We equip canteens and small restaurants, which are short of wok cooks. We need an automatic stir-fry machine for the counter: an induction cooker with a loose pan and a powered lid that stirs the food.

1. Volume is 3,000 a year. Works cost is at most 600 euros, bought parts included.
2. It runs from a 220 V, 20 A socket and draws 4,400 W.
3. A usual batch is 2 kg. The pan and all that carries it must bear 5 kg of food.
4. The stirrer gives 6 N m at up to 60 rpm. It sweeps the pan's flat floor to within 10 mm of its edge and leaves at most a 30 mm spot in the middle.
5. The bench is 700 mm deep, with a shelf 620 mm above it, under which the lid must open. Allow 450 mm of width over everything. Nothing may stand out past the machine's front edge.
6. Mass is at most 18 kg.
7. The lid opens within 5 s. The front half of the pan is then free from above, with 200 mm over the rim for a bowl.
8. Stirring stops when the lid is raised. If the lid meets a hand it must open again. In a power cut the cook lifts it with at most 30 N at the front edge.
9. Expect steam, hot oil, boiled-over sauce and wet cloths. What turns in the food comes off without tools for washing.
10. It has touch control and reads our 13.56 MHz recipe cards.
11. It must pass IEC 60335-1 and the food-contact rules.
12. The maker has its own machining, moulding, sheet-metal, welding and assembly shops. Regular suppliers cover castings, forgings, extrusions, pressings, spinnings, gears, sintered parts, rubber, circuit boards and coatings.

# The design

## What the brief loads

- **Stirring.** 6 N m at 60 rpm is 38 W at the shaft.
- **Lid.** I estimate the head with its motor at 2.6 kg, centred 152 mm from the hinge: 2.6 × 9.81 × 0.152 = 3.9 N m. Dried sauce can glue the rim, so I double that to 8 N m.
- **Hob.** Food (50 N), pan (about 15 N) and the closed head (about 35 N) press on the glass with 100 N.

## Opening under a 620 mm shelf

| Choice | Option | Result |
|---|---|---|
| Lid motion | Vertical lift | The head is 206 high from scraper edge to motor cover. Above the rim (227) and 200 of bowl room it tops out at 633: too high |
| | **Rear hinge** | Axis at 268, lid edge 282 from it: 550 when upright |
| Stirring | One central paddle | Pushes the food round as one mass |
| | A motor for each scraper | Two more motors, fed across a turning joint |
| | **Two scrapers rolling round a fixed gear** | One motor; the fixed gear is one moulding |
| Body | Deep-pressed shell | A large press tool spread over 3,000 a year |
| | **Laser-cut, folded, corners welded** | No tool of its own |

The cost aim settles the last two choices. With the lid upright, the scraper edges stand 33 mm behind the pan's centre, so the front half is clear. The pan's handle points to the front left and ends about 29 mm behind the front edge.

## A lid that can always be lifted

A self-locking worm gearmotor in the tower holds the lid without a brake. It gives 6.5 N m. A 17-tooth pinion, a 26-tooth idler and a 22-tooth gear make that 6.5 × 22/17 = 8.4 N m, or about 7.9 after losses. This is 0.1 short of my design load; the 11.9 N m peak covers the lift, which lasts 90/27 = 3.3 s. The stirrer first parks with both scraper shafts level, since a blade at the front would pass the pan's wall with under 1 mm to spare. Without the idler, the 68 mm between the axes would, at this ratio, need a hinge gear about 80 across, and the tower's nose is 43.

A rigid drive would lock the lid in a power cut and press the motor's full torque on a hand. So the gear turns loose on the shaft. Two dogs lift the lid by a cross pin and leave it a quarter turn free the other way. The lid shuts by its weight and about 1.3 N m of drag from a disc spring; the drag starts it from upright, where the weight has hardly any lever. Lifting by hand takes (3.9 + 1.3)/0.282 = 18 N. If the "closed" switch stays open, the controller raises the lid again.

The 15 mm shaft runs in bronze bushes in two 4 mm steel plates. The deck is only 1.2 mm thick, so a 2 mm channel under it takes the tower's moment to both side walls.

## Sweeping the floor without a fixed track

The fixed gear has 83 teeth and each planet 23. With no common factor, the pattern repeats only after 23 carrier turns. The long scraper's edges run about 40 mm from a shaft that orbits at 53. Each edge is straight over its middle 6 mm, and that part covers about 10 to 96 mm from the pan's centre; the flat floor ends at 100.

The jam I size for is at the middle of a short-scraper tip, 25 mm from its shaft, on the side toward the fixed gear. The planet turns 1 + 83/23 = 4.61 times per carrier turn about its tooth contact, 11.5 mm from the shaft. The tip force is 6/(4.61 × 0.0138), about 95 N. That gives:

- **Leg, 20 × 2:** 95 × 67/13.3 = 480 MPa, so the strip is quarter-hard 304 (yield 515).
- **Tang inside the tip, 15 × 2:** 95 × 31.5/10 = 299 MPa, and across its screw holes 95 × 36.5/9.7 = 357 MPa. Soft sheet would bend, so the tangs are cut from the same quarter-hard 304.
- **Fixed gear's tooth:** 95 × 25/11.5 = 207 N, about 60 MPa.
- **Main bearings, centres 8 apart:** 95 × 128/8, at most 1.5 kN each, against some 2.4 kN static for a 6001.

The stirring motor is a 24 V, 50 W brushless unit with a 50:1 planetary gearbox, rated 6 N m at 60 rpm.

## Steam below, gears above

The gears sit in a drawn steel can. An FKM seal on the carrier's rim runs on the can's wall, V-rings close the scraper shafts and a lip seal guards the main bearings. A hub nut with finger notches releases carrier, disc and scrapers as one for washing.

## Pan, coil and air

The pan is a 1 mm stainless bowl on a 5 mm aluminium core that spreads the heat, capped with 0.5 mm of magnetic 430 that the coil heats. The cap is 202 across, over a coil of 204. The lid's tapered lip centres the pan, and its flange on the pan's rim is the closed stop, so the pan itself sets the scrapers' height: 1.5 mm over the floor before the head settles.

A fan draws air through a magnetic grease filter underneath. A hood leads it along the 180 mm heat sink, and a second fan blows out at the rear.

## Pieces and how they are made

| Pieces | Material | Process | What it asks of the shape |
|---|---|---|---|
| Shell; chassis | 304; 430, 1.2 mm | Laser, brake | One thickness, straight folds |
| Frame plates; channel | 304, 4 and 2 mm | Laser, brake | Bush seats reamed after bending |
| Gear can, disc, glass ledge, pan bowl | 304, 0.8 to 1 mm | Pressed or drawn | Rounded corners, trimmed edges |
| Arm, carrier | A380 | Die casting | Draft, ribs; bores finished by cutting |
| Tower, covers | PA6-GF30 | Moulding | Walls of 2.5 to 3 mm, draft |
| Lid | PPSU | Moulding | 2.5 mm wall; clear, stands steam |
| Fixed gear; planets | PPS-GF40; stainless | Moulded; sintered | Straight teeth |
| Hinge gears | 42CrMo4 | Hobbed, hardened | Hubs narrower than the tooth roots |
| Shafts, hub nut | 303 | Turned, milled | Steps from bar |
| Scrapers | 304, 2 mm | Laser, bent | Legs folded off the strip's edges |
| Tips; rim seal | Silicone; FKM | Rubber moulding | A parting line at the lip's edge, and in the tip's middle plane |

Casting suits the arm because its ribs and many screw bosses would take long to mill.

## Bought parts and cables

Motors, fans, display, card reader, 24 V supply, mains filter, coil winding, glass, bearings and shaft seals are bought. The head's eleven-core harness, 4.5 mm thick, passes an 8 mm bore in the hinge shaft, so it twists on the axis and no cable shows. A relay fed through the "closed" switch cuts the stirring motor when the lid lifts.

## Assembly and service

The head is built first, then the tower round its shaft, then the tower is bolted to the shell. The chassis is filled separately. The shell comes down over it and takes seven screws from below. Its leads let it be lifted 200 mm, where the plugs are reached. Lid, scrapers and pan go on last.

## Check against the brief

| Target | Verdict |
|---|---|
| 600 euros | Not costed; served by the folded shell, the single stirring motor and standard bought units; quotes and shop times must be added up before release |
| 220 V, 20 A, 4,400 W | Watts met: the controller takes what the 24 V supply draws (up to 24 × 4.5 = 108 W, plus losses) off the coil's 4,400 W. Amps not shown: 4,400/220 = 20 A leaves no room for a power factor under 1. It must be measured; if the current passes 20 A, the controller must cap it and the buyer be asked about the lost watts; heat-sink temperature to be tested |
| 2 kg batch | Missed for leafy food, else to be tested: the bowl holds about 3.6 L to the brim, so 2 kg fits only at 0.56 kg/L or more. Raw cut cabbage, at about 0.4, needs 5 L: may the cook add it in two lots, or must the pan grow? |
| Bear 5 kg | Met on the hob: even with the 100 N at mid-span, the glass sees (100 × 240/4)/(280 × 4²/6) = 8 MPa, against a strength of some 35; lifting it by the handle's welds to be tested. 5 kg of food would overfill the bowl |
| 6 N m, 60 rpm | Met at the motor, missed at the scrapers; what the seals' drag takes is to be tested. The gearmotor must be rated for 6 N m plus that drag, with its peak still limited to 9.5 N m; it will cost and weigh more, and may need a taller cover |
| Floor swept | Met on paper: 4 mm left at the edge, a 20 mm spot in the middle; sticking to be tested |
| Bench, width, shelf | Met: 585 deep plus the cord's bend, about 406 wide over the handle, 550 high open |
| 18 kg | About 15.5 kg, to be weighed |
| Open in 5 s, bowl room | Met: up to 1 s to park at 60 rpm, then 3.3 s; front half clear |
| Stops; reopens; 30 N by hand | Met for a hand: relay, switch, 18 N with a clean rim. The switch trips 1 degree early, since at 2 degrees a fingertip under 10 mm at the front edge would go unnoticed. One under 5 mm still does, and the setting is to be tested with several pans. A glued rim misses, at (8 + 1.3)/0.282 = 33 N: the manual tells the cook to twist the pan loose by its handle first, and whether that breaks dried sauce is to be tested; if not, the lid needs a lever that prises it off the rim |
| Wet kitchen | Seals to be tested |
| Washing without tools | Met by the hand nut, unless a scraper arm has parked under it; then the stirrer must first run on a little |
| Touch control, cards | To be tested: touch through 3 mm of glass, and reading a card through it in a steel opening |
| IEC 60335-1, food contact | To be tested |

**Weak spots**

- The closing force grows toward the hinge. On a finger beside the tower, 40 mm from the axis, it is 5.2/0.04 = 130 N, against 18 N at the front. So the controller lowers the lid only while the cook keeps a finger on the screen, and raises it when he lets go. Whether that frees his other hand soon enough, and a wet screen is not taken for a finger, is to be tested.
- At the stirring motor's 9.5 N m peak the jam loads rise 1.6 times. A scraper's leg and tang would then bend, unless its silicone edge folds or the controller reverses first. Main shaft and scraper shafts, at about 270 MPa, pass soft 303's yield too. So legs and tangs must become 3 mm thick, and these shafts hardened 17-4 PH.
- A lump caught nearer the scraper's shaft meets more force. At the inner end of the edge's straight part it is 6/(4.61 × 0.0108) = 120 N, which also bends the leg. At 3 mm the leg would stand this even at the peak: 190 × 67/30 = 424 MPa.
- At that peak the carrier's key presses its cast hub with 9.5/0.005/13 = 146 MPa, near the alloy's yield. A second key, opposite the first, must share the load.
- The scrapers' small floor gap depends on how far the lid gives under the head, which must be worked out for a hot lid.

The model that follows still lacks the stronger gearmotor, the thicker legs and tangs, the harder shafts and the second key. That holds up its release, as do the costing and the tests of the lid's closing under a held finger and of twisting a glued rim loose; the pan's size waits for the buyer's answer.

design.py (build123d, millimetres) builds the pieces and their assembly, and ends with product, the parts list, where each made piece names the folder of its shop programs. Part 1 of 4:

FILE: design.py
"""Automatic stir-fry machine: an induction hob with a powered lid that stirs."""
import math
from functools import cache

from build123d import *


# ---------------------------------------------------------------- sizes: base
WIDTH, DEPTH, DECK = 320, 550, 141
SKIRT, SLOPE_RUN = 50, 88
OVERHANG, LIP_Z = 16, 108
SHEET, FOOT_H, RETURN = 1.2, 12, 17
FLOOR = FOOT_H + SHEET
REAR = DEPTH - OVERHANG
SLOPE = math.degrees(math.atan2(DECK - SKIRT, SLOPE_RUN))
SLOPE_LENGTH = math.hypot(DECK - SKIRT, SLOPE_RUN)
SCREW_INSET = 9
SHELL_SCREWS = [(x, SCREW_INSET) for x in (-88, 0, 88)] + [(s * (WIDTH / 2 - SCREW_INSET), y) for s in (-1, 1) for y in (107, 454)]
FEET = [(x, y) for x in (-118, 118) for y in (64, 486)]
HOB_W, HOB_D, HOB_R, HOB_T, HOB_Y = 264, 284, 35, 4, 254
HOB_JOINT, HOB_BED = 2, 1  # silicone round the glass and under it
LEDGE_T, LEDGE_SEAT, LEDGE_FLANGE, LEDGE_SLOPE = 1, 12, (25, 18), 50
LEDGE_DROP = HOB_T + HOB_BED - SHEET
FASCIA_W, FASCIA_H, FASCIA_T, FASCIA_S = 280, 118, 3, 63
TAPE_T = 0.6
SCREEN_W, SCREEN_H, SCREEN_AT = 154, 86, (12, 65)  # 7 inch
MODULE_W, MODULE_H, MODULE_T = 165, 100, 8
STRAP_SCREWS = [(SCREEN_AT[0] + x, SCREEN_AT[1] + s) for x in (-91, 91) for s in (-34, 34)]
READER, READER_AT, KEY, KEY_AT = 40, (-100, 65), 14, (110, 65)
PROBE_AT, PROBE_D, PROBE_H, PROBE_BEND, PROBE_REACH, PROBE_SUNK = (147, 240), 7, 23, 10, 23, 18
SOCKET_D, SOCKET_SPIGOT, SOCKET_L, SOCKET_SCREW = 16, 12, 16, 11.5
PROBE_WALL, SOCKET_BORE, SOCKET_GROOVE = 1, PROBE_D + 0.1, (9.4, -2, -4.2)
PLUNGER_D, PLUNGER_PLAY, HOLDER_L, HOLDER_COLLAR = 4, 2, 7, 1  # the tip gives so far either way

# Inside the base
COIL_R, COIL_EYE, COIL_T, FORMER_T, SPOKE_W, LUG_R, PILLAR = 102, 24, 7, 2.5, 22, 118, 110
LUG_ANGLES, LUG_W = (0, 120, 240), 16
SENSOR_PRESS = 2.5  # how far the glass pushes the coil sensor down
FERRITE = (68, 15, 5)
FERRITE_R, BED_RIB, BED_ROOT = 65, 1.9, 0.5  # the ribs beside each bar, and the radius at their roots
INTAKE, INTAKE_PITCH, INTAKE_AT = 92, 82.5, (55, 133)
EXHAUST, EXHAUST_PITCH, EXHAUST_AT = 80, 71.5, (95, 63)
FAN_T = 25
FILTER_TAB = (140, 30, 5)  # where it ends, width, height
HOOD_W, HOOD_D, HOOD_H, HOOD_T, HOOD_FOOT, HOOD_APRON, HOOD_TAB = 103, 102, 69.5, 1, 15, 31, 30
SINK_L, SINK_H, SINK_BASE = 180, 68, 8
SINK_AT = (41, INTAKE_AT[1] + (HOOD_D + SINK_L) / 2)
SINK_FIN, SINK_FIN_T, SINK_FINS = 56, 2, 8
SINK_PITCH = (SINK_H - SINK_FIN_T) / (SINK_FINS - 1)
SINK_SCREWS, SINK_THREAD, SINK_SENSOR_Y, DEVICE_Z = (-60, 60), 10.5, -69, 33
HOOD_END = HOOD_D / 2 + SINK_L
HOOD_SCREWS = [(s * (HOOD_W / 2 + 8.5), y) for s, y in ((-1, 0), (1, 0), (1, HOOD_END - HOOD_TAB / 2))]
STANDOFF, BOARD_T = 8, 1.6
BOARD_Z = FOOT_H + STANDOFF
INVERTER, INVERTER_AT = (176, 168), (-49.5, 270)
INVERTER_SCREWS = [(x, y) for x in (-82, 82) for y in (-78, 78)] + [(-2, 44), (-6, -66)]
INVERTER_PLUGS = {"live": (48, 71), "neutral": (20, 71), "aux": (-8, 72), "choke 1": (71, 67), "choke 2": (72, 20), "coil 1": (74, -22), "coil 2": (-36, -34), "control": (-62, -78)}
DEVICE_X, BRIDGE_Y, IGBT_Y, PAD_T, DEVICE_HOLE = 84.5, 52, (4, -44), 0.635, 1.6
BRIDGE_CASE, BRIDGE_PINS = (30, 20, 4.6, 9, 3), [(0, y) for y in (-12.5, -5, 2.5, 12.5)]  # GBJ: width, height, thickness, top to hole, back to leads
IGBT_CASE, IGBT_PINS = (16, 21, 5, 6, 2.4), [(0, 5.45), (-5.5, 0), (0, -5.45)]  # TO-247; the collector's lead is formed forward
TANK_SENSOR, TANK_SENSOR_PINS = (-66, INVERTER_PLUGS["coil 2"][1]), [(0, -5.9), (0, 5.9)]
CONTROL, CONTROL_AT = (120, 80), (-77, 108)
CONTROL_SCREWS = [(x, y) for x in (-55, 55) for y in (-35, 35)]
CONTROL_PLUGS = {"head": (-36, 33), "open": (-16, 33), "closed": (-6, 33), "hinge": (4, 33), "supply": (16, 33), "exhaust": (27, 33), "inverter": (41, 25),
                 "reader": (-41, -33), "display": (-25, -33), "key": (-10, -33), "probe": (3, -33), "coil": (16, -33), "sink": (29, -33), "intake": (41, -33)}
SUPPLY, SUPPLY_AT, SUPPLY_SCREWS = (129, 97, 30), (-76, 419), [(13.5, -16.5), (13.5, 16.5)]
CHOKE, CHOKE_HUB, CHOKE_AT = (62, 30), 25, (25, 408)
MAINS_FILTER, MAINS_FILTER_AT, MAINS_FILTER_SCREWS, MAINS_FILTER_TABS = (54, 62, 40), (92, 437), [(0, -37.5), (0, 37.5)], (12, 39, 25)
GLAND_AT, FUSE_AT, SWITCH_AT, SWITCH_HOLE = (-118, 40), (-78, 82), (-25, 78), (22, 30)
EARTH_AT, SHELL_EARTH_AT = (-70, 490), (-88, 518)
OVERALL_DEPTH = 585

# ---------------------------------------------------------------- sizes: tower (x to the rear, y up, z along the hinge)
HINGE_Y, HINGE_Z, OPEN, FULL_OPEN = 412, 268, 82, 90
NOSE_R, BACK_R, THROAT_R, TOWER_FRONT = 21.5, 100, 60, -11
TOWER_HALF, NOTCH_HALF, TOWER_WALL, TOWER_DRAFT, SIDE_T = 59, 22.5, 3, 0.6, 2.5
RIM_HALF = TOWER_HALF - SIDE_T
DECK_V = DECK - HINGE_Z
FOAM_SHEET, FOAM_T = 4, 2.45  # as cut, and squeezed under the lowest edge of the drafted foot
SIDE_HOLE, SIDE_LAND = 3.2, 1.2
SIDE_SCREWS = [(41, 0), (-5.5, -34), (82, -107), (-2, -108)]
SIDE_RIB_T, SIDE_RIBS = 2, {0: (62, 10), 2: (-19, 11.5), 3: (180, 7.5)}  # heading and length at the bosses that stand off the wall
SIDE_VENTS, SIDE_VENT_D = [(u, -113.5) for u in (28, 51.5, 75)], 3
DRAIN_U, DRAIN_W, DRAIN_H = 40, 8, 3.5
TIES = [(12, -75), (84, -70)]
PAN_STOP_H = 8

# Hinge drive
FRAME_W, FRAME_T = NOTCH_HALF + TOWER_WALL, 4
FRAME_OUT = FRAME_W + FRAME_T
FOOT_U, FOOT_W, BOLT_W = (6, 76), 54.5, 44
BOLT_U, GROMMET, GROMMET_U, GROMMET_W = (16, 66), 12, 41, 46.5
TOWER_BOLTS = [(s * BOLT_W, HINGE_Y + u) for s in (-1, 1) for u in BOLT_U]
BACKING_L, BACKING_W, BACKING_T, BACKING_H = WIDTH - 2 * SHEET, 76, 2, 25
WORM_CAN, MOTOR_WAY, UPSTAND = 31, 35, 8
HARNESS_D, INDEX_LEAD_D, WIRE_D = 4.5, 3, 1.4
HARNESS_WAY, WIRE_WAYS = (0, -1.5), [(2.7 - 1.8 * k, 2.4) for k in range(4)]
HINGE_MODULE, HINGE_TEETH, IDLER_TEETH, PINION_TEETH, TRAIN = 1.5, 22, 26, 17, -40
GEAR_W, GEAR_T, HINGE_BACKLASH = 32.1, 10, 0.1
STUD_SEAT, IDLER_BUSH, BUSH_GRIP = 8, 12, 0.04
PINION_HUB, HINGE_HUB, HUB_L, HUB_ROOT = 19, 26, 8, 0.8
PINION_BORE, PINION_FLAT = 8.06, 3.05  # fits the gearmotor's D shaft of 8 x 7
DOG_FLOOR, DOG_TOP, PIN_D, PIN_L = 11, 15.3, 4, 24
PIN_GRIP = 0.08  # ISO 8742: the ridges on its middle third, as driven into the shaft
WASHER_T, SPRING_D, SPRING_T, SPRING_FITTED = 1, 25, 0.7, 0.95  # DIN 2093 C 25: 1.6 high when free, 600 N as fitted
IDLER_R = HINGE_MODULE * (HINGE_TEETH + IDLER_TEETH) / 2
PINION_R = IDLER_R + HINGE_MODULE * (IDLER_TEETH + PINION_TEETH) / 2
WORM_BOX, WORM_TOP = (40, 58, 35), 20
WORM_SCREWS = [(u, v) for u in (-14, 14) for v in (14, -28)]
HINGE_D, HINGE_BUSH, HINGE_END, GEAR_SEAT, HINGE_BORE = 15, 19, (-40.5, 55.5), 12, 8
PIN_W, NUT_W = GEAR_W + DOG_TOP - PIN_D / 2 - 0.2, GEAR_W + DOG_TOP + WASHER_T + SPRING_FITTED
HINGE_THREAD, THREAD_RELIEF = (10, 1), 1.5
SHAFT_FLAT, SHAFT_FLAT_X, SHAFT_SCREWS, SHAFT_WINDOW = 5.5, (1, 21), (6, 15), (-18, -2, 8)
CAM_W, CAM_T, CAM_R, CAM_LOBE, CAM_SCREW, CAM_LEAD = -31.6, 6, 13, 15.4, -36, 1
SWITCH_ANGLES, SWITCH_R, SWITCH_NOSE, SWITCH_PITCH, SWITCH_T, SWITCH_TAGS = (-25, -75), 22.5, 5, 6.5, 5.8, (-5, 5)

# ---------------------------------------------------------------- sizes: head (as it lies closed; z = 0 on the hinge axis)
ARM_L, ARM_H, ARM_WALL, ARM_SKIN, HEAD_R = 152, 22, 2.5, 3, 69
ARM_FLANK = [(29.1, 56), (32, 92), (44.5, 129.5)]
KNUCKLE_R, KNUCKLE_HALF, HINGE_WAY = 20.5, 22, HINGE_D + 0.2
LID_SCREWS = [(x, 79) for x in (-13.5, 13.5)]
ARM_RIB_T, ARM_RIB_Z = 2.8, 8  # the long ribs: thickness at the root, and lower edge
SEAT_W, SEAT_RIB, SEAT_BLEND = 11, (3, 95), (3, 2)  # the hinge shaft's seat: width, where its inner rib starts, and its blends
ARM_COVER_SCREWS = [(x, 108) for x in (-24, 24)]
SUN_SCREW_R, MOTOR_SCREW_R, DOME_SCREW_R, DOME_BOSS = 30, 35, 58.5, 12
GASKET_SHEET, GASKET_T, GASKET_STOP = 1, 0.8, 7  # as cut, squeezed, and the stops that set it
CAN_RING, CAN_RING_Z, REBATE_W, REBATE_H = (129, 2), 0.5, 2.2, 1.3  # the O-ring between arm and can, and its rebate
PEG_AT, PEG_HOLE = (24, 0), 5
CABLE_WAY, INDEX_SCREW, INDEX_Z = 39, (11, -53), 8
BEARING_D, BEARING_T, BEARING_TOP, MOTOR_PILOT, MOTOR_FLANGE = 28, 8, 13, 24, (60, 5)
BEARING_SEAT, JOURNAL, SEAL_TRACK = 27.98, 12.01, 11.98  # bearing 6001 in N7 and on k5
DOME_R, DOME_FLANGE, DOME_TOP, DOME_WALL = 52, 64, 87, 2.5
LID_R, LID_WALL_R, LID_T, LID_TOP, LID_SEAT, LID_LIP = 130, 122.6, 2.5, -5, -40.5, -50
LIP_R, LIP_STRAIGHT, LIP_LEAD = 124.3, 4, 3.2
COLLAR_R, COLLAR_Z, COLLAR_LIP = 67.7, -35, 66.2
SLOT_R, SLOT_W, SLOT_ARC, SHORT_SLOT = 96, 36, 25.5, (148, 8)
VENT_R, VENT_ANGLE, VENT_D = 105, 130, 6
CAN_R, CAN_T, CAN_H, CAN_HOLE = 67.2, 0.8, 32.5, BEARING_D + 0.3
DISC_R, DISC_T, DISC_Z, DISC_RISE, DISC_RUN = 65.8, 0.8, -31, 2.2, 3.5
DISC_RINGS = [(16.5, 28.5), (32, 48.5), (53.5, 65)]
SUN_MODULE, SUN_TEETH, PLANET_TEETH, SUN_Z, SUN_T = 1, 83, 23, -13, 8
ORBIT = SUN_MODULE * (SUN_TEETH + PLANET_TEETH) / 2
CARRIER_R, CARRIER_HUB, CARRIER_BOSS = 65.5, -14, -15
RIM_SEAT, RIM_SEAL_H, SHIM = 63.3, 7, (16, 1)
RIM_SEAL_T, RIM_SEAL_ROOT, RIM_SEAL_STRETCH, RIM_SEAL_PRESS = 2, 5.5, 1.3, 0.2
MAIN_D, MAIN_SEAT, MAIN_HEAD, TANG = 12, 10, (16, 19.5), 5
MAIN_KEY_Z, MAIN_END = -21.6, -40.3
MAIN_KEY = (3, 14, 1.8, 1.4)  # DIN 6885 A: width, length, depth in the shaft and in the hub
SPINDLE_D, SPINDLE_BUSH, SPINDLE_NECK, SPINDLE_FLAT, TONGUE = 8, 12, 14, 3, 8
NUT_D, NUT_BOSS, NUT_H, NUT_GRIP, NUT_NOTCHES = 30, 20, 14, 9, 6
NOTCH_D, NOTCH_R = 6, NUT_D / 2 + 1
NUT_THREAD, NUT_HOLE, SPINDLE_THREAD = 10.4, 12.4, 9
STRIP_Z, STRIP_W, STRIP_T, JOGGLE, JOGGLE_ANGLE = -51, 21, 2, 4, 35
LEG_W = 20
SHORT_ENDS, LONG_ENDS = [(34, None, 108), (41, 12, 108)], [(47, 17, 115), (50, 17, 108)]  # reach, where the joggle starts, and the bend of the leg
SHORT_ANGLE, LONG_ANGLE = 47, 78
CAP_D, CAP_T, CAP_BORE = 20.5, 3, 4.3
TANG_W, TANG_L, BARB = 15, 20, 0.7
TANG_LAP, TANG_SCREW, TANG_SCREWS = 10, 2.5, [(-5, -5), (5, -5)]
TIP_L, TIP_W, TIP_T, TIP_EDGE, TIP_ROOT = 31, 23, 9, 2.4, 0.5
TIP_GAP = 1.5  # over the pan's floor, before the head settles on the lid

# ---------------------------------------------------------------- sizes: pan
PAN_Y = HINGE_Y - ARM_L
PAN_R, PAN_RIM, PAN_HEEL, PAN_H, PAN_T = 126, 133.5, 111, 80, 1
PAN_BASE_R, PAN_BASE_T = 101, 5.5
PAN_CAP_T, PAN_CAP_CORNER = 0.5, 2
HANDLE_L, HANDLE_W, HANDLE_H, HANDLE_WALL, HANDLE_R = 205, 26, 18, 1, 8.5
HANDLE_Z, HANDLE_RISE, HANDLE_HEADING, HANDLE_SLANT = 56.5, 7, 223, 53
SCOOP_X, SCOOP_R, HANG_HOLE = 174, 5, (180, 22, 8)  # the hole's middle, length and width
BRACKET_H, BRACKET_FLAT, BRACKET_WING, BRACKET_T = 22, 15, 17, 1.5

# Holes that self-clinching parts are pressed into
CLINCH_HOLE, STANDOFF_HOLE = {3: 4.2, 4: 5.4, 5: 6.4}, 4.2
PITCH = {2: 0.4, 2.5: 0.45, 3: 0.5, 4: 0.7, 5: 0.8, 8: 1.25}  # ISO coarse threads

ROOT_R, WALL_R = 0.8, 1.3  # inside corners of castings and mouldings: the usual radius, and half a wall where they are loaded
EDGE_BREAK = 0.3  # on the cut edges of sheet and tube that a hand meets

CUT = Mode.SUBTRACT
MIDDLE = [(0, 0)]


# ---------------------------------------------------------------- features
def polar(r, angle, about=(0, 0)):
    return (about[0] + r * math.cos(math.radians(angle)), about[1] + r * math.sin(math.radians(angle)))


def ring_of(r, count, first=0):
    return [polar(r, first + 360 * k / count) for k in range(count)]


def square_of(pitch, about=(0, 0)):
    return [(about[0] + x * pitch / 2, about[1] + y * pitch / 2) for x in (-1, 1) for y in (-1, 1)]


def moved_to(about, points):
    return [(about[0] + x, about[1] + y) for x, y in points]


def rounded(before, corner, after, radius):
    """Start, middle and end of the arc that rounds a corner."""
    a, b = (before - corner).normalized(), (after - corner).normalized()
    half = math.radians(a.get_angle(b)) / 2
    run = radius / math.tan(half)
    return corner + a * run, corner + (a + b).normalized() * (radius / math.sin(half) - radius), corner + b * run


def figure(*corners):
    """A flat face through corners (x, y), or (x, y, radius) where one is rounded."""
    points = [Vector(*c[:2]) for c in corners]
    turns = [rounded(points[k - 1], p, points[(k + 1) % len(points)], c[2]) if len(c) > 2 else (p,) for k, (p, c) in enumerate(zip(points, corners))]
    edges = []
    for turn, following in zip(turns, turns[1:] + turns[:1]):
        if len(turn) == 3:
            edges.append(Edge.make_three_point_arc(*turn))
        if (following[0] - turn[-1]).length > 1e-6:
            edges.append(Edge.make_line(turn[-1], following[0]))
    return Face(Wire(edges))


def oblong(x0, x1, y0, y1, radius=0):
    return figure(*[(x, y, radius) if radius else (x, y) for x, y in ((x0, y0), (x1, y0), (x1, y1), (x0, y1))])


def beside(path, t):
    """The path that runs t to the left of a path with rounded corners."""
    points = [Vector(*c[:2]) for c in path]
    ways = [(b - a).normalized() for a, b in zip(points, points[1:])]
    out = []
    for corner, p, a, b in zip(path, points, ways[:1] + ways, ways + ways[-1:]):
        q = p + Vector(0, 0, 1).cross(a + b) * (t / (1 + a.dot(b)))
        out.append((q.X, q.Y, *[r - math.copysign(t, a.cross(b).Z * t) for r in corner[2:]]))
    return out


def prism(shape, z0, z1, draft=0, mode=Mode.ADD):
    """Extrudes a sketch from z0 to z1; with draft it narrows toward z1."""
    for face in shape.faces():
        face = face if face.normal_at().Z * (z1 - z0) > 0 else -face
        extrude(Pos(0, 0, z0) * face, abs(z1 - z0), dir=(0, 0, z1 - z0), taper=draft, mode=mode)


def block(x0, x1, y0, y1, z0, z1, radius=0, draft=0, mode=Mode.ADD):
    prism(oblong(x0, x1, y0, y1, radius), z0, z1, draft, mode)


def post(d, z0, z1, at=MIDDLE, draft=0, mode=Mode.ADD, on=Plane.XY):
    """Round posts, d across at z0; with draft they narrow toward z1."""
    top = d / 2 - abs(z1 - z0) * math.tan(math.radians(draft))
    frames = [Plane(on.from_local_coords((x, y, z0)), on.x_dir, on.z_dir * math.copysign(1, z1 - z0)) for x, y in at]
    add([Solid.make_cone(d / 2, top, abs(z1 - z0), f) if draft else Solid.make_cylinder(d / 2, abs(z1 - z0), f) for f in frames], mode=mode)


def hole(d, z0, z1, at=MIDDLE, draft=0, on=Plane.XY):
    post(d, z0, z1, at, draft, CUT, on)


def turned(*corners, at=MIDDLE, mode=Mode.ADD):
    """Revolves a half section (radius, z) about the z axis."""
    solid = Solid.revolve(Plane.XZ * figure(*corners), 360, Axis.Z)
    add([Pos(x, y) * solid for x, y in at], mode=mode)


def tapped(size, mouth, way, thread, at=MIDDLE):
    """A blind tapped hole: thread, drilled run-out and the drill's point."""
    core, depth = (size - PITCH[size]) / 2, thread + 2 * PITCH[size]
    turned((0, mouth), (size / 2, mouth), (size / 2, mouth + way * thread), (core, mouth + way * thread), (core, mouth + way * depth),
           (0, mouth + way * (depth + core * math.tan(math.radians(20)))), at=at, mode=CUT)


def blend_roots(part, z, radius=ROOT_R):
    """Rounds the inside corners where walls, ribs and bosses stand on the level z."""
    roots = []
    for floor in part.faces().filter_by(Plane.XY).filter_by_position(Axis.Z, z - 0.01, z + 0.01):
        for edge in floor.edges():
            p, rise = edge @ 0.5, floor.normal_at() * 0.1
            across = rise.cross(edge % 0.5)
            if part.is_inside(p + rise + across) or part.is_inside(p + rise - across):
                roots.append(edge)
    fillet(roots, radius)


def sharp_corners(part, inside=True):
    """The edges at which two faces meet in a sharp inside corner, or in an outside one."""
    sides = {}
    for face in part.faces():
        for edge in face.edges():
            sides.setdefault(edge, []).append((face.normal_at(edge @ 0.5), edge % 0.5))
    turns = {edge: met[0][0].cross(met[0][1]).dot(met[-1][0]) for edge, met in sides.items()}
    return ShapeList(edge for edge, turn in turns.items() if (turn if inside else -turn) > 0.2)


def cut_edges(part, t):
    """The square edges along the cut faces of sheet or tube t thick."""
    return sharp_corners(part, inside=False).filter_by(lambda edge: edge.geom_type != GeomType.LINE or abs(edge.length - t) > 1e-3)


def slot(length, width, at, angle=0):
    return Pos(*at) * Rot(0, 0, angle) * Face(Wire([
        Edge.make_line((-(length - width) / 2, -width / 2), ((length - width) / 2, -width / 2)),
        Edge.make_three_point_arc(((length - width) / 2, -width / 2), (length / 2, 0), ((length - width) / 2, width / 2)),
        Edge.make_line(((length - width) / 2, width / 2), (-(length - width) / 2, width / 2)),
        Edge.make_three_point_arc((-(length - width) / 2, width / 2), (-length / 2, 0), (-(length - width) / 2, -width / 2))]))


def flatted(d, flat, both=False):
    """A circle with a flat at +y, or at both sides."""
    x = math.sqrt(d * d / 4 - flat * flat)
    if both:
        return Face(Wire([Edge.make_line((x, flat), (-x, flat)), Edge.make_three_point_arc((-x, flat), (-d / 2, 0), (-x, -flat)),
                          Edge.make_line((-x, -flat), (x, -flat)), Edge.make_three_point_arc((x, -flat), (d / 2, 0), (x, flat))]))
    return Face(Wire([Edge.make_line((x, flat), (-x, flat)), Edge.make_three_point_arc((-x, flat), (0, -d / 2), (x, flat))]))


def toothed(module, teeth, backlash):
    """An involute spur gear of 20 degrees, with a tooth on +x."""
    pitch = module * teeth / 2
    base, root, tip = pitch * math.cos(math.radians(20)), pitch - 1.25 * module, pitch + module
    involute = lambda r: math.tan(a := math.acos(min(base / r, 1))) - a
    half = lambda r: math.degrees((math.pi * module / 2 - backlash) / 2 / pitch + involute(pitch) - involute(r))
    foot, edges = max(base, root), []
    for k in range(teeth):
        at = lambda r, side, step=0: polar(r, 360 * (k + step) / teeth + side * half(r))
        if foot > root:
            edges += [Edge.make_line(at(root, s), at(foot, s)) for s in (-1, 1)]
        edges += [Edge.make_three_point_arc(at(foot, s), at((2 * foot + tip) / 3, s), at(tip, s)) for s in (-1, 1)]
        edges += [Edge.make_line(at(tip, -1), at(tip, 1)), Edge.make_line(at(root, 1), at(root, -1, 1))]
    return Face(Wire.combine(edges)[0])


def panel(frame, t, *shapes, mode=Mode.ADD):
    """Flat sheet, t thick, lying on a frame."""
    add([Solid.extrude(frame * shape, frame.z_dir * t) for shape in shapes], mode=mode)


def fold(frame, start, end, t, angle):
    """Bends the sheet up (+) or down (-) at an edge, with an inside radius of t. The flange lies left of the edge; gives its frame, with x along the edge."""
    a, b = frame.from_local_coords(start), frame.from_local_coords(end)
    edge = Plane(a, b - a, frame.z_dir)
    axis = Axis(a + edge.z_dir * (2 * t if angle > 0 else -t), edge.x_dir * math.copysign(1, angle))
    add(Solid.revolve(Face(Wire.make_polygon([a, b, b + edge.z_dir * t, a + edge.z_dir * t])), abs(angle), axis))
    spin = Axis((0, 0, 0), axis.direction)
    return Plane(axis.position + (a - axis.position).rotate(spin, abs(angle)), edge.x_dir, edge.z_dir.rotate(spin, abs(angle)))


def setback(t, angle=90):
    """From the outside corner to where the bend begins."""
    return 2 * t * math.tan(math.radians(angle / 2))


def joggle(frame, width, t, step, angle):
    """Two opposite bends at the frame's x axis that step the sheet up by step; gives the frame beyond."""
    ramp = (step - 3 * t * (1 - math.cos(math.radians(angle)))) / math.sin(math.radians(angle))
    rising = fold(frame, (0, 0), (width, 0), t, angle)
    panel(rising, t, oblong(0, width, 0, ramp))
    return fold(rising, (0, ramp), (width, ramp), t, -angle)


def grille(d, about, width=4, pitch=7):
    """Slots that fill a circle, parted by a middle bar."""
    rows = [pitch * k for k in range(-int(d / 2 / pitch - 0.7), int(d / 2 / pitch - 0.7) + 1)]
    chords = [(y, round(math.sqrt(d * d / 4 - y * y)) - 2) for y in rows]
    return [slot(length, width, (about[0] + s * (2 + length / 2), about[1] + y)) for y, length in chords for s in (-1, 1)]


SLOPE_FACE = Plane((0, 0, SKIRT), (1, 0, 0), (0, -math.sin(math.radians(SLOPE)), math.cos(math.radians(SLOPE))))
REAR_FACE = Plane((0, REAR, 0), (1, 0, 0), (0, -1, 0))


# ---------------------------------------------------------------- base
def hob_outline(more):
    """The deck's opening for the hob, grown by more."""
    return oblong(-HOB_W / 2 - more, HOB_W / 2 + more, -HOB_D / 2 - more, HOB_D / 2 + more, HOB_R + more)


def make_shell(deburred=True):
    """Deck, slope, skirt and sides from one blank. Its four corners are TIG-welded shut and ground flush; the filler in the seams of 0.2 is left out"""
    t, half, back = SHEET, WIDTH / 2, setback(SHEET)
    inner, seam = half - back, half - t - 0.2
    top, knee = setback(t, SLOPE), setback(t, 90 - SLOPE)
    front = SLOPE_RUN + top
    with BuildPart() as shell:
        deck = Plane.XY.offset(DECK - t)
        panel(deck, t, oblong(-inner, inner, front, DEPTH - back))
        slope = fold(deck, (inner, front), (-inner, front), t, -SLOPE)
        run = SLOPE_LENGTH - top - knee
        panel(slope, t, oblong(inner - seam, inner + seam, 0, run))
        skirt = fold(slope, (inner - seam, run), (inner + seam, run), t, SLOPE - 90)
        drop = SKIRT - knee - FLOOR - back
        panel(skirt, t, oblong(0, 2 * seam, 0, drop))
        mitre = RETURN - back
        flange = fold(skirt, (seam - inner + 0.5, drop), (seam + inner - 0.5, drop), t, -90)
        panel(flange, t, figure((0, 0), (2 * inner - 1, 0), (2 * inner - 1 - mitre, mitre), (mitre, mitre)))
        lip = fold(deck, (-inner + 0.5, DEPTH - back), (inner - 0.5, DEPTH - back), t, -90)
        panel(lip, t, oblong(inner - 0.5 - seam, inner - 0.5 + seam, 0, DECK - back - LIP_Z))
        for s in (-1, 1):
            ends = [(s * inner, front + 0.5), (s * inner, DEPTH - back - 0.5)][::-s]
            side = fold(deck, *ends, t, -90)
            on = lambda y, z: tuple(side.to_local_coords(Vector(s * half, y, z)))[:2]
            panel(side, t, figure(on(SLOPE_RUN - back * SLOPE_RUN / (DECK - SKIRT), DECK - back), on(0, SKIRT), on(0, FLOOR + back), on(REAR, FLOOR + back),
                                  on(REAR, LIP_Z), on(DEPTH, LIP_Z), on(DEPTH, DECK - back)))
            length = REAR - 4 - back - 0.5
            flange = fold(side, *[on(back + 0.5, FLOOR + back), on(REAR - 4, FLOOR + back)][::-s], t, -90)
            panel(flange, t, figure((0, 0), (length, 0), (length - mitre, mitre), (mitre, mitre)))
        hole(CLINCH_HOLE[4], FLOOR, FLOOR + t, SHELL_SCREWS)
        prism(Pos(0, HOB_Y) * hob_outline(0), DECK - t, DECK, mode=CUT)
        hole(SOCKET_SPIGOT + 0.2, DECK - t, DECK, [PROBE_AT])
        tower_holes(DECK - t, DECK, 0)
        for (x, s), w, h in ((SCREEN_AT, MODULE_W, MODULE_H), (READER_AT, READER, READER), (KEY_AT, KEY, KEY)):
            panel(SLOPE_FACE, -t, oblong(x - w / 2 - 1, x + w / 2 + 1, s - h / 2 - 1, s + h / 2 + 1, 2), mode=CUT)
        hole(STANDOFF_HOLE, 0, -t, STRAP_SCREWS, on=SLOPE_FACE)
        if deburred:  # the sides' outlines, and the overhang by which the machine is lifted
            edges = cut_edges(shell.part, t)
            sides = edges.group_by(Axis.X)[0] + edges.group_by(Axis.X)[-1]
            overhang = edges.filter_by_position(Axis.Y, REAR - t, DEPTH + t).filter_by_position(Axis.Z, FLOOR + back + t, LIP_Z + t)
            chamfer(sides + (overhang - sides), EDGE_BREAK)
    return shell.part


def tower_holes(z0, z1, y0):
    """Bolts, harness and motor of the tower pass deck and backing alike"""
    hole(5.5, z0, z1, moved_to((0, -y0), TOWER_BOLTS))
    hole(GROMMET, z0, z1, moved_to((0, -y0), [HARNESS_AT]))
    hole(MOTOR_WAY, z0, z1, moved_to((0, -y0), [MOTOR_AT]))


HARNESS_AT, MOTOR_AT = (-GROMMET_W, HINGE_Y + GROMMET_U), (FRAME_W - WORM_BOX[2] / 2, HINGE_Y + polar(PINION_R, TRAIN)[0])


def make_chassis(deburred=True):
    """Floor, rear wall and the soffit of the overhang."""
    t, half, back = SHEET, WIDTH / 2 - SHEET - 0.3, setback(SHEET)
    with BuildPart() as chassis:
        floor = Plane.XY.offset(FOOT_H)
        panel(floor, t, oblong(-half, half, t, REAR - back))
        wall = fold(floor, (-half, REAR - back), (half, REAR - back), t, 90)
        height = LIP_Z + t - FOOT_H - 2 * back
        panel(wall, t, oblong(0, 2 * half, 0, height))
        soffit = fold(wall, (0, height), (2 * half, height), t, -90)
        panel(soffit, t, oblong(0, 2 * half, 0, OVERHANG - 2 * t - 0.3))
        outline = cut_edges(chassis.part, t)
        hole(4.5, FOOT_H, FLOOR, SHELL_SCREWS + PILLARS + SINK_FEET)
        hole(3.4, FOOT_H, FLOOR, moved_to(SUPPLY_AT, SUPPLY_SCREWS))
        hole(CLINCH_HOLE[4], FOOT_H, FLOOR, FEET)
        hole(STANDOFF_HOLE, FOOT_H, FLOOR, BOARD_POSTS)
        hole(4, FOOT_H, FLOOR, FAN_STUDS + HOOD_STUDS + MAINS_FILTER_STUDS + [EARTH_AT, CHOKE_AT])
        panel(floor, t, *grille(INTAKE - 4, INTAKE_AT), mode=CUT)
        panel(REAR_FACE, t, *grille(EXHAUST - 4, EXHAUST_AT), mode=CUT)
        exhaust = chassis.edges(Select.LAST).group_by(Axis.Y)[-1]
        hole(4, 0, t, square_of(EXHAUST_PITCH, EXHAUST_AT), on=REAR_FACE)
        hole(20.3, 0, t, [GLAND_AT], on=REAR_FACE)
        hole(15.2, 0, t, [FUSE_AT], on=REAR_FACE)
        (x, z), (w, h) = SWITCH_AT, SWITCH_HOLE
        panel(REAR_FACE, t, oblong(x - w / 2, x + w / 2, z - h / 2, z + h / 2), mode=CUT)
        if deburred:
            chamfer(outline + exhaust, EDGE_BREAK)
    return chassis.part


PILLARS = [polar(LUG_R, a, (0, PAN_Y)) for a in LUG_ANGLES]
SINK_FEET = [(SINK_AT[0] + SINK_BASE / 2, SINK_AT[1] + y) for y in SINK_SCREWS]
BOARD_POSTS = moved_to(INVERTER_AT, INVERTER_SCREWS) + moved_to(CONTROL_AT, CONTROL_SCREWS)
FAN_STUDS, HOOD_STUDS = square_of(INTAKE_PITCH, INTAKE_AT), moved_to(INTAKE_AT, HOOD_SCREWS)
MAINS_FILTER_STUDS = moved_to(MAINS_FILTER_AT, MAINS_FILTER_SCREWS)
LEDGE_HALF, LEDGE_SOCKET = (HOB_W / 2 + LEDGE_FLANGE[0], HOB_D / 2 + LEDGE_FLANGE[1]), (PROBE_AT[0], PROBE_AT[1] - HOB_Y)


def ledge_relief(t, more=0):
    """All that lies above the face that runs t under the ledge's top."""
    (x, y), slope = LEDGE_HALF, math.radians(LEDGE_SLOPE)
    with BuildPart(mode=Mode.PRIVATE) as relief:
        prism(hob_outline(1 + LEDGE_DROP / math.tan(slope) + t * math.tan(slope / 2)), -t, -t - LEDGE_DROP, 90 - LEDGE_SLOPE)
        fillet(relief.faces().sort_by(Axis.Z)[0].edges(), 2 * LEDGE_T + t)
        block(-x - more, x + more, -y - more, y + more, -t, 15, 6)
        blend_roots(relief.part, -t, 3 * LEDGE_T - t)
    return relief.part


def make_glass_ledge():
    """A closed frame, spot-welded under the deck, whose sunk seat carries the hob glass flush; the probe's socket locates it"""
    with BuildPart() as ledge:
        add(ledge_relief(LEDGE_T))
        add(ledge_relief(0, 1), mode=CUT)
        prism(hob_outline(-LEDGE_SEAT), 0, -LEDGE_DROP - LEDGE_T, mode=CUT)
        hole(SOCKET_SPIGOT + 0.2, 0, -LEDGE_T, [LEDGE_SOCKET])
    return ledge.part


def make_fascia_tape():
    """Bonds and seals the fascia glass all over, and masks all but the screen"""
    with BuildPart() as tape:
        with BuildSketch():
            with Locations((0, FASCIA_S)):
                RectangleRounded(FASCIA_W, FASCIA_H, 2)
            with Locations(SCREEN_AT):
                RectangleRounded(SCREEN_W + 1, SCREEN_H + 1, 1, mode=CUT)
        extrude(amount=TAPE_T)
    return tape.part


def make_backing_channel():
    """Carries the tower's moment to both side walls, to which its ends are spot-welded"""
    t, back = BACKING_T, setback(BACKING_T)
    x, y = BACKING_L / 2 - back, BACKING_W / 2 - back
    with BuildPart() as channel:
        web = Plane.XY.offset(-t)
        panel(web, t, oblong(-x, x, -y, y))
        for s in (-1, 1):
            flange = fold(web, (-s * (x - 1), s * y), (s * (x - 1), s * y), t, -90)
            panel(flange, t, oblong(0, 2 * x - 2, 0, BACKING_H - back))
            end = fold(web, (s * x, s * (y - 1)), (s * x, -s * (y - 1)), t, -90)
            panel(end, t, oblong(0, 2 * y - 2, 0, BACKING_H - back))
        tower_holes(-t, 0, BACKING_Y)
    return channel.part


BACKING_Y = HINGE_Y + sum(BOLT_U) / 2


def make_display_strap():
    """Backs the display against a finger's push"""
    with BuildPart() as strap:
        with BuildSketch():
            RectangleRounded(196, 82, 5)
            RectangleRounded(140, 52, 5, mode=CUT)
            with Locations(*moved_to((-SCREEN_AT[0], -SCREEN_AT[1]), STRAP_SCREWS)):
                Circle(1.7, mode=CUT)
        extrude(amount=HOOD_T)
    return strap.part


def make_air_hood():
    """Turns the intake's air into the heat sink and shrouds its fins; under its apron a little passes to the inverter board"""
    t, back = HOOD_T, setback(HOOD_T)
    x, y, rise, sink = HOOD_W / 2 - back, HOOD_D / 2 - back, HOOD_H - 2 * back, SINK_AT[0] - INTAKE_AT[0]
    with BuildPart() as hood:
        roof = Plane.XY.offset(HOOD_H - t)
        panel(roof, t, figure((-x, -y), (x, -y), (x, HOOD_END), (sink, HOOD_END), (sink, y), (-x, y)))
        front = fold(roof, (x - 1, -y), (1 - x, -y), t, -90)
        panel(front, t, oblong(0, 2 * x - 2, 0, HOOD_H - back - 1))
        apron = fold(roof, (1 - x, y), (sink - 1.5, y), t, -90)
        panel(apron, t, oblong(0, sink + x - 2.5, 0, HOOD_APRON))
        short, long = 2 * y - 2, HOOD_END + y - 1
        for start, end, feet in (((-x, 1 - y), (-x, y - 1), [(0, short)]), ((x, HOOD_END), (x, 1 - y), [(0, HOOD_TAB), (long - short, long)])):
            side = fold(roof, start, end, t, -90)
            panel(side, t, oblong(0, feet[-1][1], 0, rise))
            for a, b in feet:
                foot = fold(side, (a, rise), (b, rise), t, 90)
                panel(foot, t, figure((0, 0), (b - a, 0), (b - a, HOOD_FOOT - t, 3), (0, HOOD_FOOT - t, 3)))
        hole(4.5, 0, t, HOOD_SCREWS)
    return hood.part


def sink_section():
    """A base with level fins, bevelled at their roots."""
    tip, corners = SINK_BASE + SINK_FIN, []
    for k in range(1, SINK_FINS):
        low, high = (k - 1) * SINK_PITCH + SINK_FIN_T, k * SINK_PITCH
        corners += [(tip, low), (SINK_BASE + 1, low), (SINK_BASE, low + 1), (SINK_BASE, high - 1), (SINK_BASE + 1, high), (tip, high)]
    return [(0, 0), (tip, 0), *corners, (tip, SINK_H), (0, SINK_H)]


DEVICE_SCREWS = [INVERTER_AT[1] + y - SINK_AT[1] for y in (BRIDGE_Y, *IGBT_Y)] + [SINK_SENSOR_Y]


def make_heat_sink():
    """An extrusion with level fins; the power devices are screwed to its upright base"""
    with BuildPart() as sink:
        extrude(Plane.XZ * figure(*sink_section()), SINK_L / 2, both=True)
        hole(3, 0, SINK_BASE, [(y, DEVICE_Z) for y in DEVICE_SCREWS], on=Plane.YZ)
        tapped(4, 0, 1, SINK_THREAD, [(SINK_BASE / 2, y) for y in SINK_SCREWS])
    return sink.part


def make_coil_former():
    """Hub, six spokes with ferrite beds, rim and three lugs"""
    t, rim, top, bed = FORMER_T, COIL_R + 0.5, FORMER_T + COIL_T, FERRITE[1] / 2 + BED_ROOT
    with BuildPart() as former:
        with BuildSketch():
            Circle(rim + t + WALL_R)
            Circle(rim - 3, mode=CUT)
            Circle(COIL_EYE + 4)
            with PolarLocations(rim / 2, 6, LUG_ANGLES[0]):
                Rectangle(rim, SPOKE_W)
            for angle in LUG_ANGLES:
                add(Rot(0, 0, angle) * figure((rim - 3, -LUG_W / 2), (LUG_R + LUG_W / 2, -LUG_W / 2, 4), (LUG_R + LUG_W / 2, LUG_W / 2, 4), (rim - 3, LUG_W / 2)))
            Circle(4, mode=CUT)
            with Locations(*ring_of(LUG_R, 3, LUG_ANGLES[0])):
                Circle(2.25, mode=CUT)
        extrude(amount=t)
        fillet(sharp_corners(former.part), t)
        turned((rim, t), (rim + t - 0.2, t), (rim + t - 0.4, top), (rim + 0.2, top))
        turned((COIL_EYE - 2.7, t), (COIL_EYE - 0.5, t), (COIL_EYE - 0.7, top), (COIL_EYE - 2.5, top))
        fillet(sharp_corners(former.part), WALL_R)
        for k in range(6):
            for s in (-1, 1):
                rib = oblong(FERRITE_R - FERRITE[0] / 2, FERRITE_R + FERRITE[0] / 2, s * bed, s * (bed + BED_RIB))
                prism(Rot(0, 0, LUG_ANGLES[0] + 60 * k) * rib, 0, -FERRITE[2], 1)
        fillet(sharp_corners(former.part), BED_ROOT)
    return former.part


def make_inverter_board():
    """Rectifier, filter and half bridge"""
    with BuildPart() as board:
        with BuildSketch():
            Rectangle(*INVERTER)
        extrude(amount=BOARD_T)
        hole(3.2, 0, BOARD_T, INVERTER_SCREWS)
        for y, pins in ((BRIDGE_Y, BRIDGE_PINS), *[(y, IGBT_PINS) for y in IGBT_Y]):
            hole(DEVICE_HOLE, 0, BOARD_T, moved_to((DEVICE_X, y), pins))
        hole(1.2, 0, BOARD_T, moved_to(TANK_SENSOR, TANK_SENSOR_PINS))
    return board.part


def make_control_board():
    """Microcontroller, motor and fan stages, sensor inputs"""
    with BuildPart() as board:
        with BuildSketch():
            Rectangle(*CONTROL)
        extrude(amount=BOARD_T)
        hole(3.2, 0, BOARD_T, CONTROL_SCREWS)
    return board.part


def make_probe_tube():
    with BuildPart() as tube:
        with BuildLine(Plane.XZ) as path:
            FilletPolyline((0, -PROBE_SUNK), (0, PROBE_H), (-PROBE_REACH, PROBE_H), radius=PROBE_BEND)
        with BuildSketch(Plane.XY.offset(-PROBE_SUNK)):
            Circle(PROBE_D / 2)
            Circle(PROBE_D / 2 - PROBE_WALL, mode=CUT)
        sweep(path=path.wire())
    return tube.part


SOCKET_SECTION = [(SOCKET_D / 2 - 0.4, -SOCKET_L), (SOCKET_D / 2, 0.4 - SOCKET_L), (SOCKET_D / 2, -SHEET - LEDGE_T), (SOCKET_SPIGOT / 2, -SHEET - LEDGE_T), (SOCKET_SPIGOT / 2, 0)]


def make_probe_socket():
    """Welded into deck and ledge; an O-ring seals the tube and a set screw holds it"""
    with BuildPart() as socket:
        turned((SOCKET_BORE / 2, -SOCKET_L), *SOCKET_SECTION, (SOCKET_BORE / 2, 0))
        hole(*SOCKET_GROOVE)
        hole(4, 0, -SOCKET_D / 2, [(0, -SOCKET_SCREW)], on=Plane.YZ)
    return socket.part


# ---------------------------------------------------------------- tower
IDLER_AT, PINION_AT = polar(IDLER_R, TRAIN), polar(PINION_R, TRAIN)
SWITCH_SCREWS = [polar(SWITCH_NOSE + s * SWITCH_PITCH / 2, a + 90, polar(SWITCH_R, a)) for a in SWITCH_ANGLES for s in (-1, 1)]
TOWER_FOOT = DECK_V + FOAM_T


def tower_side(inset, foot):
    """The tower seen along the hinge: nose, back and throat, drawn in by inset."""
    nose, back, throat = NOSE_R - inset, BACK_R - inset, THROAT_R + inset
    back_at = (0, NOSE_R - BACK_R)
    swing = math.degrees(math.acos((THROAT_R - TOWER_FRONT) / (THROAT_R + NOSE_R)))
    throat_at = polar(THROAT_R + NOSE_R, 180 + swing)
    heel = polar(back, math.degrees(math.asin((foot - back_at[1]) / back)), back_at)
    toe, chin = (TOWER_FRONT + inset, foot), polar(nose, 180 + swing)
    return Face(Wire([
        Edge.make_line(toe, heel), Edge.make_three_point_arc(heel, polar(back, 30, back_at), (0, nose)),
        Edge.make_three_point_arc((0, nose), (-nose, 0), chin), Edge.make_three_point_arc(chin, polar(throat, swing / 2, throat_at), polar(throat, 0, throat_at)),
        Edge.make_line(polar(throat, 0, throat_at), toe)]))


def notch(more):
    return figure((-40, -NOSE_R - more), (NOSE_R + more, -NOSE_R - more, NOSE_R + more), (NOSE_R + more, 40), (-40, 40))


def boss_cores(s):
    """What is cored out of the screw bosses from behind"""
    with BuildPart(mode=Mode.PRIVATE) as cores:
        post(4.2, s * (NOTCH_HALF - WALL_R), s * (RIM_HALF - 14), SIDE_SCREWS, TOWER_DRAFT)
    return cores.part


def cheek(s):
    """Rim, inner wall and screw bosses of the cheek on side s."""
    with BuildPart(mode=Mode.PRIVATE) as side:
        prism(tower_side(0, TOWER_FOOT), s * NOTCH_HALF, s * RIM_HALF, TOWER_DRAFT)
        prism(tower_side(TOWER_WALL - 0.35, TOWER_FOOT - 3), s * RIM_HALF, s * FRAME_W, TOWER_DRAFT, CUT)
        post(7.5, s * FRAME_W, s * RIM_HALF, SIDE_SCREWS, TOWER_DRAFT)
        for k, (heading, length) in SIDE_RIBS.items():
            prism(Pos(*SIDE_SCREWS[k]) * Rot(0, 0, heading) * oblong(0, length, -SIDE_RIB_T / 2, SIDE_RIB_T / 2), s * FRAME_W, s * RIM_HALF, TOWER_DRAFT)
        fillet(sharp_corners(side.part), WALL_R)
        hole(2.5, s * RIM_HALF, s * (RIM_HALF - 12), SIDE_SCREWS, TOWER_DRAFT)
        hole(HINGE_BUSH + 0.3, s * NOTCH_HALF, s * FRAME_W)
        hole(5.5, s * NOTCH_HALF, s * FRAME_W, TIES)
        block(PINION_AT[0] - WORM_BOX[0] / 2 - 2, PINION_AT[0] + WORM_BOX[0] / 2 + 2, TOWER_FOOT - 10, PINION_AT[1] + WORM_TOP + 2, s * NOTCH_HALF, s * FRAME_W, 2, mode=CUT)
    return side.part


def make_tower_body():
    """The middle of the tower, with the notch for the knuckle, and the right cheek."""
    face, top, root = PAN_Y + PAN_RIM - HINGE_Y, LID_SEAT + 2, TOWER_FRONT + TOWER_WALL / 2
    stop = figure((root, top), (face, top, 2), (face, top - PAN_STOP_H), (face + TOWER_WALL, top - PAN_STOP_H), (face + TOWER_WALL, top - TOWER_WALL, ROOT_R), (root, top - TOWER_WALL))
    with BuildPart(mode=Mode.PRIVATE) as knuckle_room:
        prism(notch(2 * NOTCH_HALF * math.tan(math.radians(TOWER_DRAFT))), -NOTCH_HALF, NOTCH_HALF, TOWER_DRAFT)
        fillet(knuckle_room.faces().sort_by(Axis.Z)[-1].edges().sort_by_distance((0, 0, NOTCH_HALF))[:3], WALL_R)
    with BuildPart(mode=Mode.PRIVATE) as room:
        prism(tower_side(TOWER_WALL - 0.45, TOWER_FOOT - 3) - notch(TOWER_WALL - 0.45), -NOTCH_HALF, NOTCH_HALF, TOWER_DRAFT)
        fillet(sharp_corners(room.part, inside=False).filter_by(lambda edge: edge.center().Z > -1 and edge.center().Y > TOWER_FOOT), WALL_R)
    with BuildPart() as body:
        prism(tower_side(0, TOWER_FOOT), NOTCH_HALF, -NOTCH_HALF, TOWER_DRAFT)
        prism(stop, NOTCH_HALF, -NOTCH_HALF, TOWER_DRAFT)
        fillet(sharp_corners(body.part), WALL_R)
        add([knuckle_room.part, room.part], mode=CUT)
        post(11.5, NOTCH_HALF, -NOTCH_HALF, TIES, TOWER_DRAFT)
        hole(6.5, -NOTCH_HALF, NOTCH_HALF, TIES, math.degrees(math.atan(0.5 / (2 * NOTCH_HALF))))
        add(cheek(1))
        fillet(sharp_corners(body.part).filter_by(lambda edge: edge.center().Z < FRAME_W and edge.center().X > root), WALL_R)
        add(boss_cores(1), mode=CUT)
    return body.part


def make_tower_cheek():
    with BuildPart() as left:
        add(cheek(-1))
        add(boss_cores(-1), mode=CUT)
    return left.part


def make_right_cover():
    """Three vents stand above its foot."""
    with BuildPart() as cover:
        prism(tower_side(0.4, TOWER_FOOT - 1), 0, SIDE_T, 2)
        split(bisect_by=Plane.ZX.offset(TOWER_FOOT))
        fillet(cover.faces().sort_by(Axis.Z)[-1].edges().filter_by(lambda edge: edge.center().Y > TOWER_FOOT + 1), 1.2)
        turned((0, 0), (SIDE_HOLE / 2, 0), (SIDE_HOLE / 2, SIDE_LAND), (SIDE_HOLE / 2 + SIDE_T - SIDE_LAND, SIDE_T), (0, SIDE_T), at=SIDE_SCREWS, mode=CUT)
        hole(SIDE_VENT_D, 0, SIDE_T, SIDE_VENTS)
        block(DRAIN_U - DRAIN_W / 2, DRAIN_U + DRAIN_W / 2, TOWER_FOOT - DRAIN_H, TOWER_FOOT + DRAIN_H, SIDE_T, 0, 1.5, 2, CUT)
    return cover.part

def make_left_cover():
    with BuildPart() as cover:
        add(make_right_cover())
        mirror(about=Plane.XY, mode=Mode.REPLACE)
    return cover.part


def frame_plate(s):
    """A steel plate with a foot that carries one end of the hinge"""
    t, heel = FRAME_T, DECK_V + setback(FRAME_T)
    plate = Plane.XY.offset(FRAME_W if s > 0 else -FRAME_OUT)
    panel(plate, t, figure((FOOT_U[0], heel), (FOOT_U[1], heel), (FOOT_U[1], -98, 4), (93, -84, 6), (93, -60, 10), (70, -19, 10), (36, -7, 6),
                           (8, 16, 14), (-16, 16, 15), (-16, -8, 12), (1, -27, 4), (1, -88, 4), (FOOT_U[0], -96, 4)))
    foot = fold(plate, (FOOT_U[1], heel), (FOOT_U[0], heel), t, s * 90)
    length, reach = FOOT_U[1] - FOOT_U[0], FOOT_W - FRAME_W - setback(t)
    panel(foot, t, figure((0, 0), (length, 0), (length, reach, 3), (0, reach, 3)))
    sole = Plane((0, DECK_V, 0), (1, 0, 0), (0, 1, 0))
    hole(CLINCH_HOLE[5], 0, t, [(u, -s * BOLT_W) for u in BOLT_U], on=sole)
    hole(HINGE_BUSH, s * FRAME_W, s * FRAME_OUT)
    return sole


def make_drive_plate():
    with BuildPart() as plate:
        frame_plate(1)
        hole(CLINCH_HOLE[5], FRAME_W, FRAME_OUT, TIES)
        hole(STUD_SEAT, FRAME_W, FRAME_OUT, [IDLER_AT])
        hole(12.2, FRAME_W, FRAME_OUT, [PINION_AT])
        hole(4.5, FRAME_W, FRAME_OUT, moved_to(PINION_AT, WORM_SCREWS))
    return plate.part


def make_switch_plate():
    with BuildPart() as plate:
        sole = frame_plate(-1)
        panel(sole, FRAME_T, oblong(GROMMET_U - 9, GROMMET_U + 9, GROMMET_W - 8.5, FOOT_W + 9, 4), mode=CUT)
        hole(5.5, -FRAME_W, -FRAME_OUT, TIES)
        hole(2, -FRAME_W, -FRAME_OUT, SWITCH_SCREWS)
    return plate.part


def make_tower_gasket():
    """Closed-cell foam that seals the tower to the deck"""
    with BuildPart() as gasket:
        block(TOWER_FRONT, 88, -TOWER_HALF, TOWER_HALF, 0, FOAM_SHEET, 2)
        block(TOWER_FRONT + 7, 80, -FOOT_W - 0.5, FOOT_W + 0.5, 0, FOAM_SHEET, 2, mode=CUT)
    return gasket.part


def hinge_shaft_section():
    r, seat, (left, right) = HINGE_D / 2 - 0.02, GEAR_SEAT / 2 - 0.02, HINGE_END
    cam_clip, crest = CAM_W - CAM_T, HINGE_THREAD[0] / 2
    return [(r - 0.5, left), (r, left + 0.5), (r, cam_clip - 1.35), (6, cam_clip - 1.35), (6, cam_clip), (r, cam_clip), (r, GEAR_W - 0.3), (r - 0.3, GEAR_W), (seat, GEAR_W),
            (seat, NUT_W), (crest - 0.8, NUT_W), (crest - 0.8, NUT_W + THREAD_RELIEF), (crest, NUT_W + THREAD_RELIEF), (crest, right - 0.7), (crest - 0.7, right)]


def make_hinge_shaft():
    """Hollow at the left for the harness, with flats for the arm; at the right the gear's journal, a hole for the cross pin and a thread for the spring's nut"""
    left, right = HINGE_END
    w0, w1, width = SHAFT_WINDOW
    across = Plane.ZX
    with BuildPart() as shaft:
        turned((HINGE_BORE / 2, left), *hinge_shaft_section(), (0, right), (0, w1 + 1.45), (HINGE_BORE / 2, w1))
        for s in (-1, 1):
            block(-8, 8, s * SHAFT_FLAT, s * 8, *SHAFT_FLAT_X, mode=CUT)
        hole(4.5, -8, 8, [(w, 0) for w in SHAFT_SCREWS], on=across)
        panel(Plane.YZ, -8, slot(w1 - w0, width, (0, (w0 + w1) / 2), 90), mode=CUT)
        hole(PIN_D, -8, 8, [(PIN_W, 0)], on=across)
    return shaft.part


def gear_with_hub(teeth, hub, length):
    prism(toothed(HINGE_MODULE, teeth, HINGE_BACKLASH), 0, GEAR_T)
    turned((0, GEAR_T - 1), (hub / 2 + 1, GEAR_T - 1), (hub / 2 + 1, GEAR_T), (hub / 2, GEAR_T, HUB_ROOT), (hub / 2, length), (0, length))


def make_hinge_gear():
    """Turns on the shaft. Two dogs lift the lid by the cross pin, and leave it a quarter turn free the other way: the lid shuts by its weight and by
    the drag of a disc spring (1.3 N m), stays on whatever lies under it, and can be lifted by hand without power"""
    with BuildPart() as gear:
        gear_with_hub(HINGE_TEETH, HINGE_HUB, DOG_TOP)
        hole(GEAR_SEAT, 0, DOG_TOP)
        for angle in (0, 180):
            prism(Rot(0, 0, angle) * oblong(-PIN_D / 2, HINGE_HUB, -HINGE_HUB, PIN_D / 2), DOG_FLOOR, DOG_TOP, mode=CUT)
    return gear.part


def make_idler_gear():
    with BuildPart() as gear:
        prism(toothed(HINGE_MODULE, IDLER_TEETH, HINGE_BACKLASH), 0, GEAR_T)
        hole(IDLER_BUSH, 0, GEAR_T)
    return gear.part


def make_pinion():
    """Its D bore carries the torque, and a set screw keeps it on"""
    with BuildPart() as gear:
        gear_with_hub(PINION_TEETH, PINION_HUB, GEAR_T + HUB_L)
        prism(flatted(PINION_BORE, PINION_FLAT), 0, GEAR_T + HUB_L, mode=CUT)
        hole(4, 0, PINION_HUB / 2, [(GEAR_T + HUB_L / 2, 0)], on=Plane.ZX)
    return gear.part


def idler_stud_section():
    clip = GEAR_W + GEAR_T + 0.1
    return [(2.5, FRAME_W + 0.5), (3.99, FRAME_W + 2), (3.99, FRAME_OUT), (8, FRAME_OUT), (8, GEAR_W - 0.1), (4.98, GEAR_W - 0.1), (4.98, clip), (4, clip), (4, clip + 1.05),
            (4.98, clip + 1.05), (4.98, clip + 2.5), (4.5, clip + 3)]


def make_idler_stud():
    with BuildPart() as stud:
        section = idler_stud_section()
        turned((0, section[0][1]), *section, (0, section[-1][1]))
    return stud.part


def make_cam():
    """Set by its screw so that one switch trips one degree before the lid seats on the pan; the other trips at full opening. A dwell follows each ramp"""
    with BuildPart() as cam:
        with BuildSketch():
            Circle(CAM_R)
            for a, s in ((SWITCH_ANGLES[0] + FULL_OPEN, -1), (SWITCH_ANGLES[1] + CAM_LEAD, 1)):
                lobe = figure(polar(CAM_R - 1, a + 10 * s), polar(CAM_R, a + 10 * s), (*polar(CAM_LOBE, a - 6 * s), 2), (*polar(CAM_LOBE, a - 20 * s), 2), polar(CAM_R, a - 34 * s), polar(CAM_R - 1, a - 34 * s))
                add(lobe if lobe.normal_at().Z > 0 else -lobe)
            Circle(HINGE_D / 2, mode=CUT)
        extrude(amount=CAM_T)
        hole(3, 0, CAM_R, [(0, CAM_T / 2)], on=Plane.YZ.rotated((0, 0, CAM_SCREW)))
    return cam.part


# ---------------------------------------------------------------- arm and head
SUN_SCREWS, MOTOR_SCREWS, DOME_SCREWS = ring_of(SUN_SCREW_R, 4, 25), ring_of(MOTOR_SCREW_R, 4, 45), ring_of(DOME_SCREW_R, 4, 45)
CABLE_HOLES, CEILING = [(0, s * CABLE_WAY) for s in (-1, 1)], ARM_H - ARM_SKIN
ARM_ROOT, REBATE_R = ARM_FLANK[-1][1], HEAD_R - ARM_WALL
ARM_TAPS = [(4, SUN_SCREWS, 0, 10), (4, LID_SCREWS, ARM_WALL, 8), (3, ARM_COVER_SCREWS, ARM_WALL, 7), (3, [INDEX_SCREW], INDEX_Z, 6.5),
            (4, [(x, ARM_L) for x in SHAFT_SCREWS], SHAFT_FLAT, 10.2)]  # size, places, mouth, thread


def arm_plan(inset, land=0):
    """Head and flaring arm, drawn in by inset, and the head by land more."""
    flank = [(x - inset, y) for x, y in ARM_FLANK[:2]] + [(ARM_FLANK[2][0] - 1.5 * inset, ARM_ROOT - inset)]
    other = [(-x, y) for x, y in flank[::-1]]
    with BuildSketch(mode=Mode.PRIVATE) as plan:
        with BuildLine():
            ThreePointArc(*flank)
            Line(flank[-1], other[0])
            ThreePointArc(*other)
            Line(other[-1], flank[0])
        make_face()
        Circle(HEAD_R - inset - land)
        fillet(plan.vertices().group_by(Axis.Y)[-1], 5.5 - inset)
        fillet(plan.vertices().filter_by(lambda v: 55 < v.Y < 70), 6 + inset)
    return plan.sketch.face()


def knuckle(inset, s, neck=ARM_L):
    """The half of the knuckle on side s of the hinge axis, running straight on to neck."""
    r = KNUCKLE_R - inset
    with BuildPart(mode=Mode.PRIVATE) as half:
        with BuildSketch(Plane.YZ):
            with Locations((ARM_L, 0)):
                Circle(r)
            if neck < ARM_L:
                add(oblong(neck, ARM_L, 0, s * r))
        extrude(amount=KNUCKLE_HALF, both=True)
        block(inset - KNUCKLE_HALF, KNUCKLE_HALF - inset, ARM_ROOT - 20, ARM_L + 30, 0, s * (r + 1), draft=1, mode=Mode.INTERSECT)
    return half.part
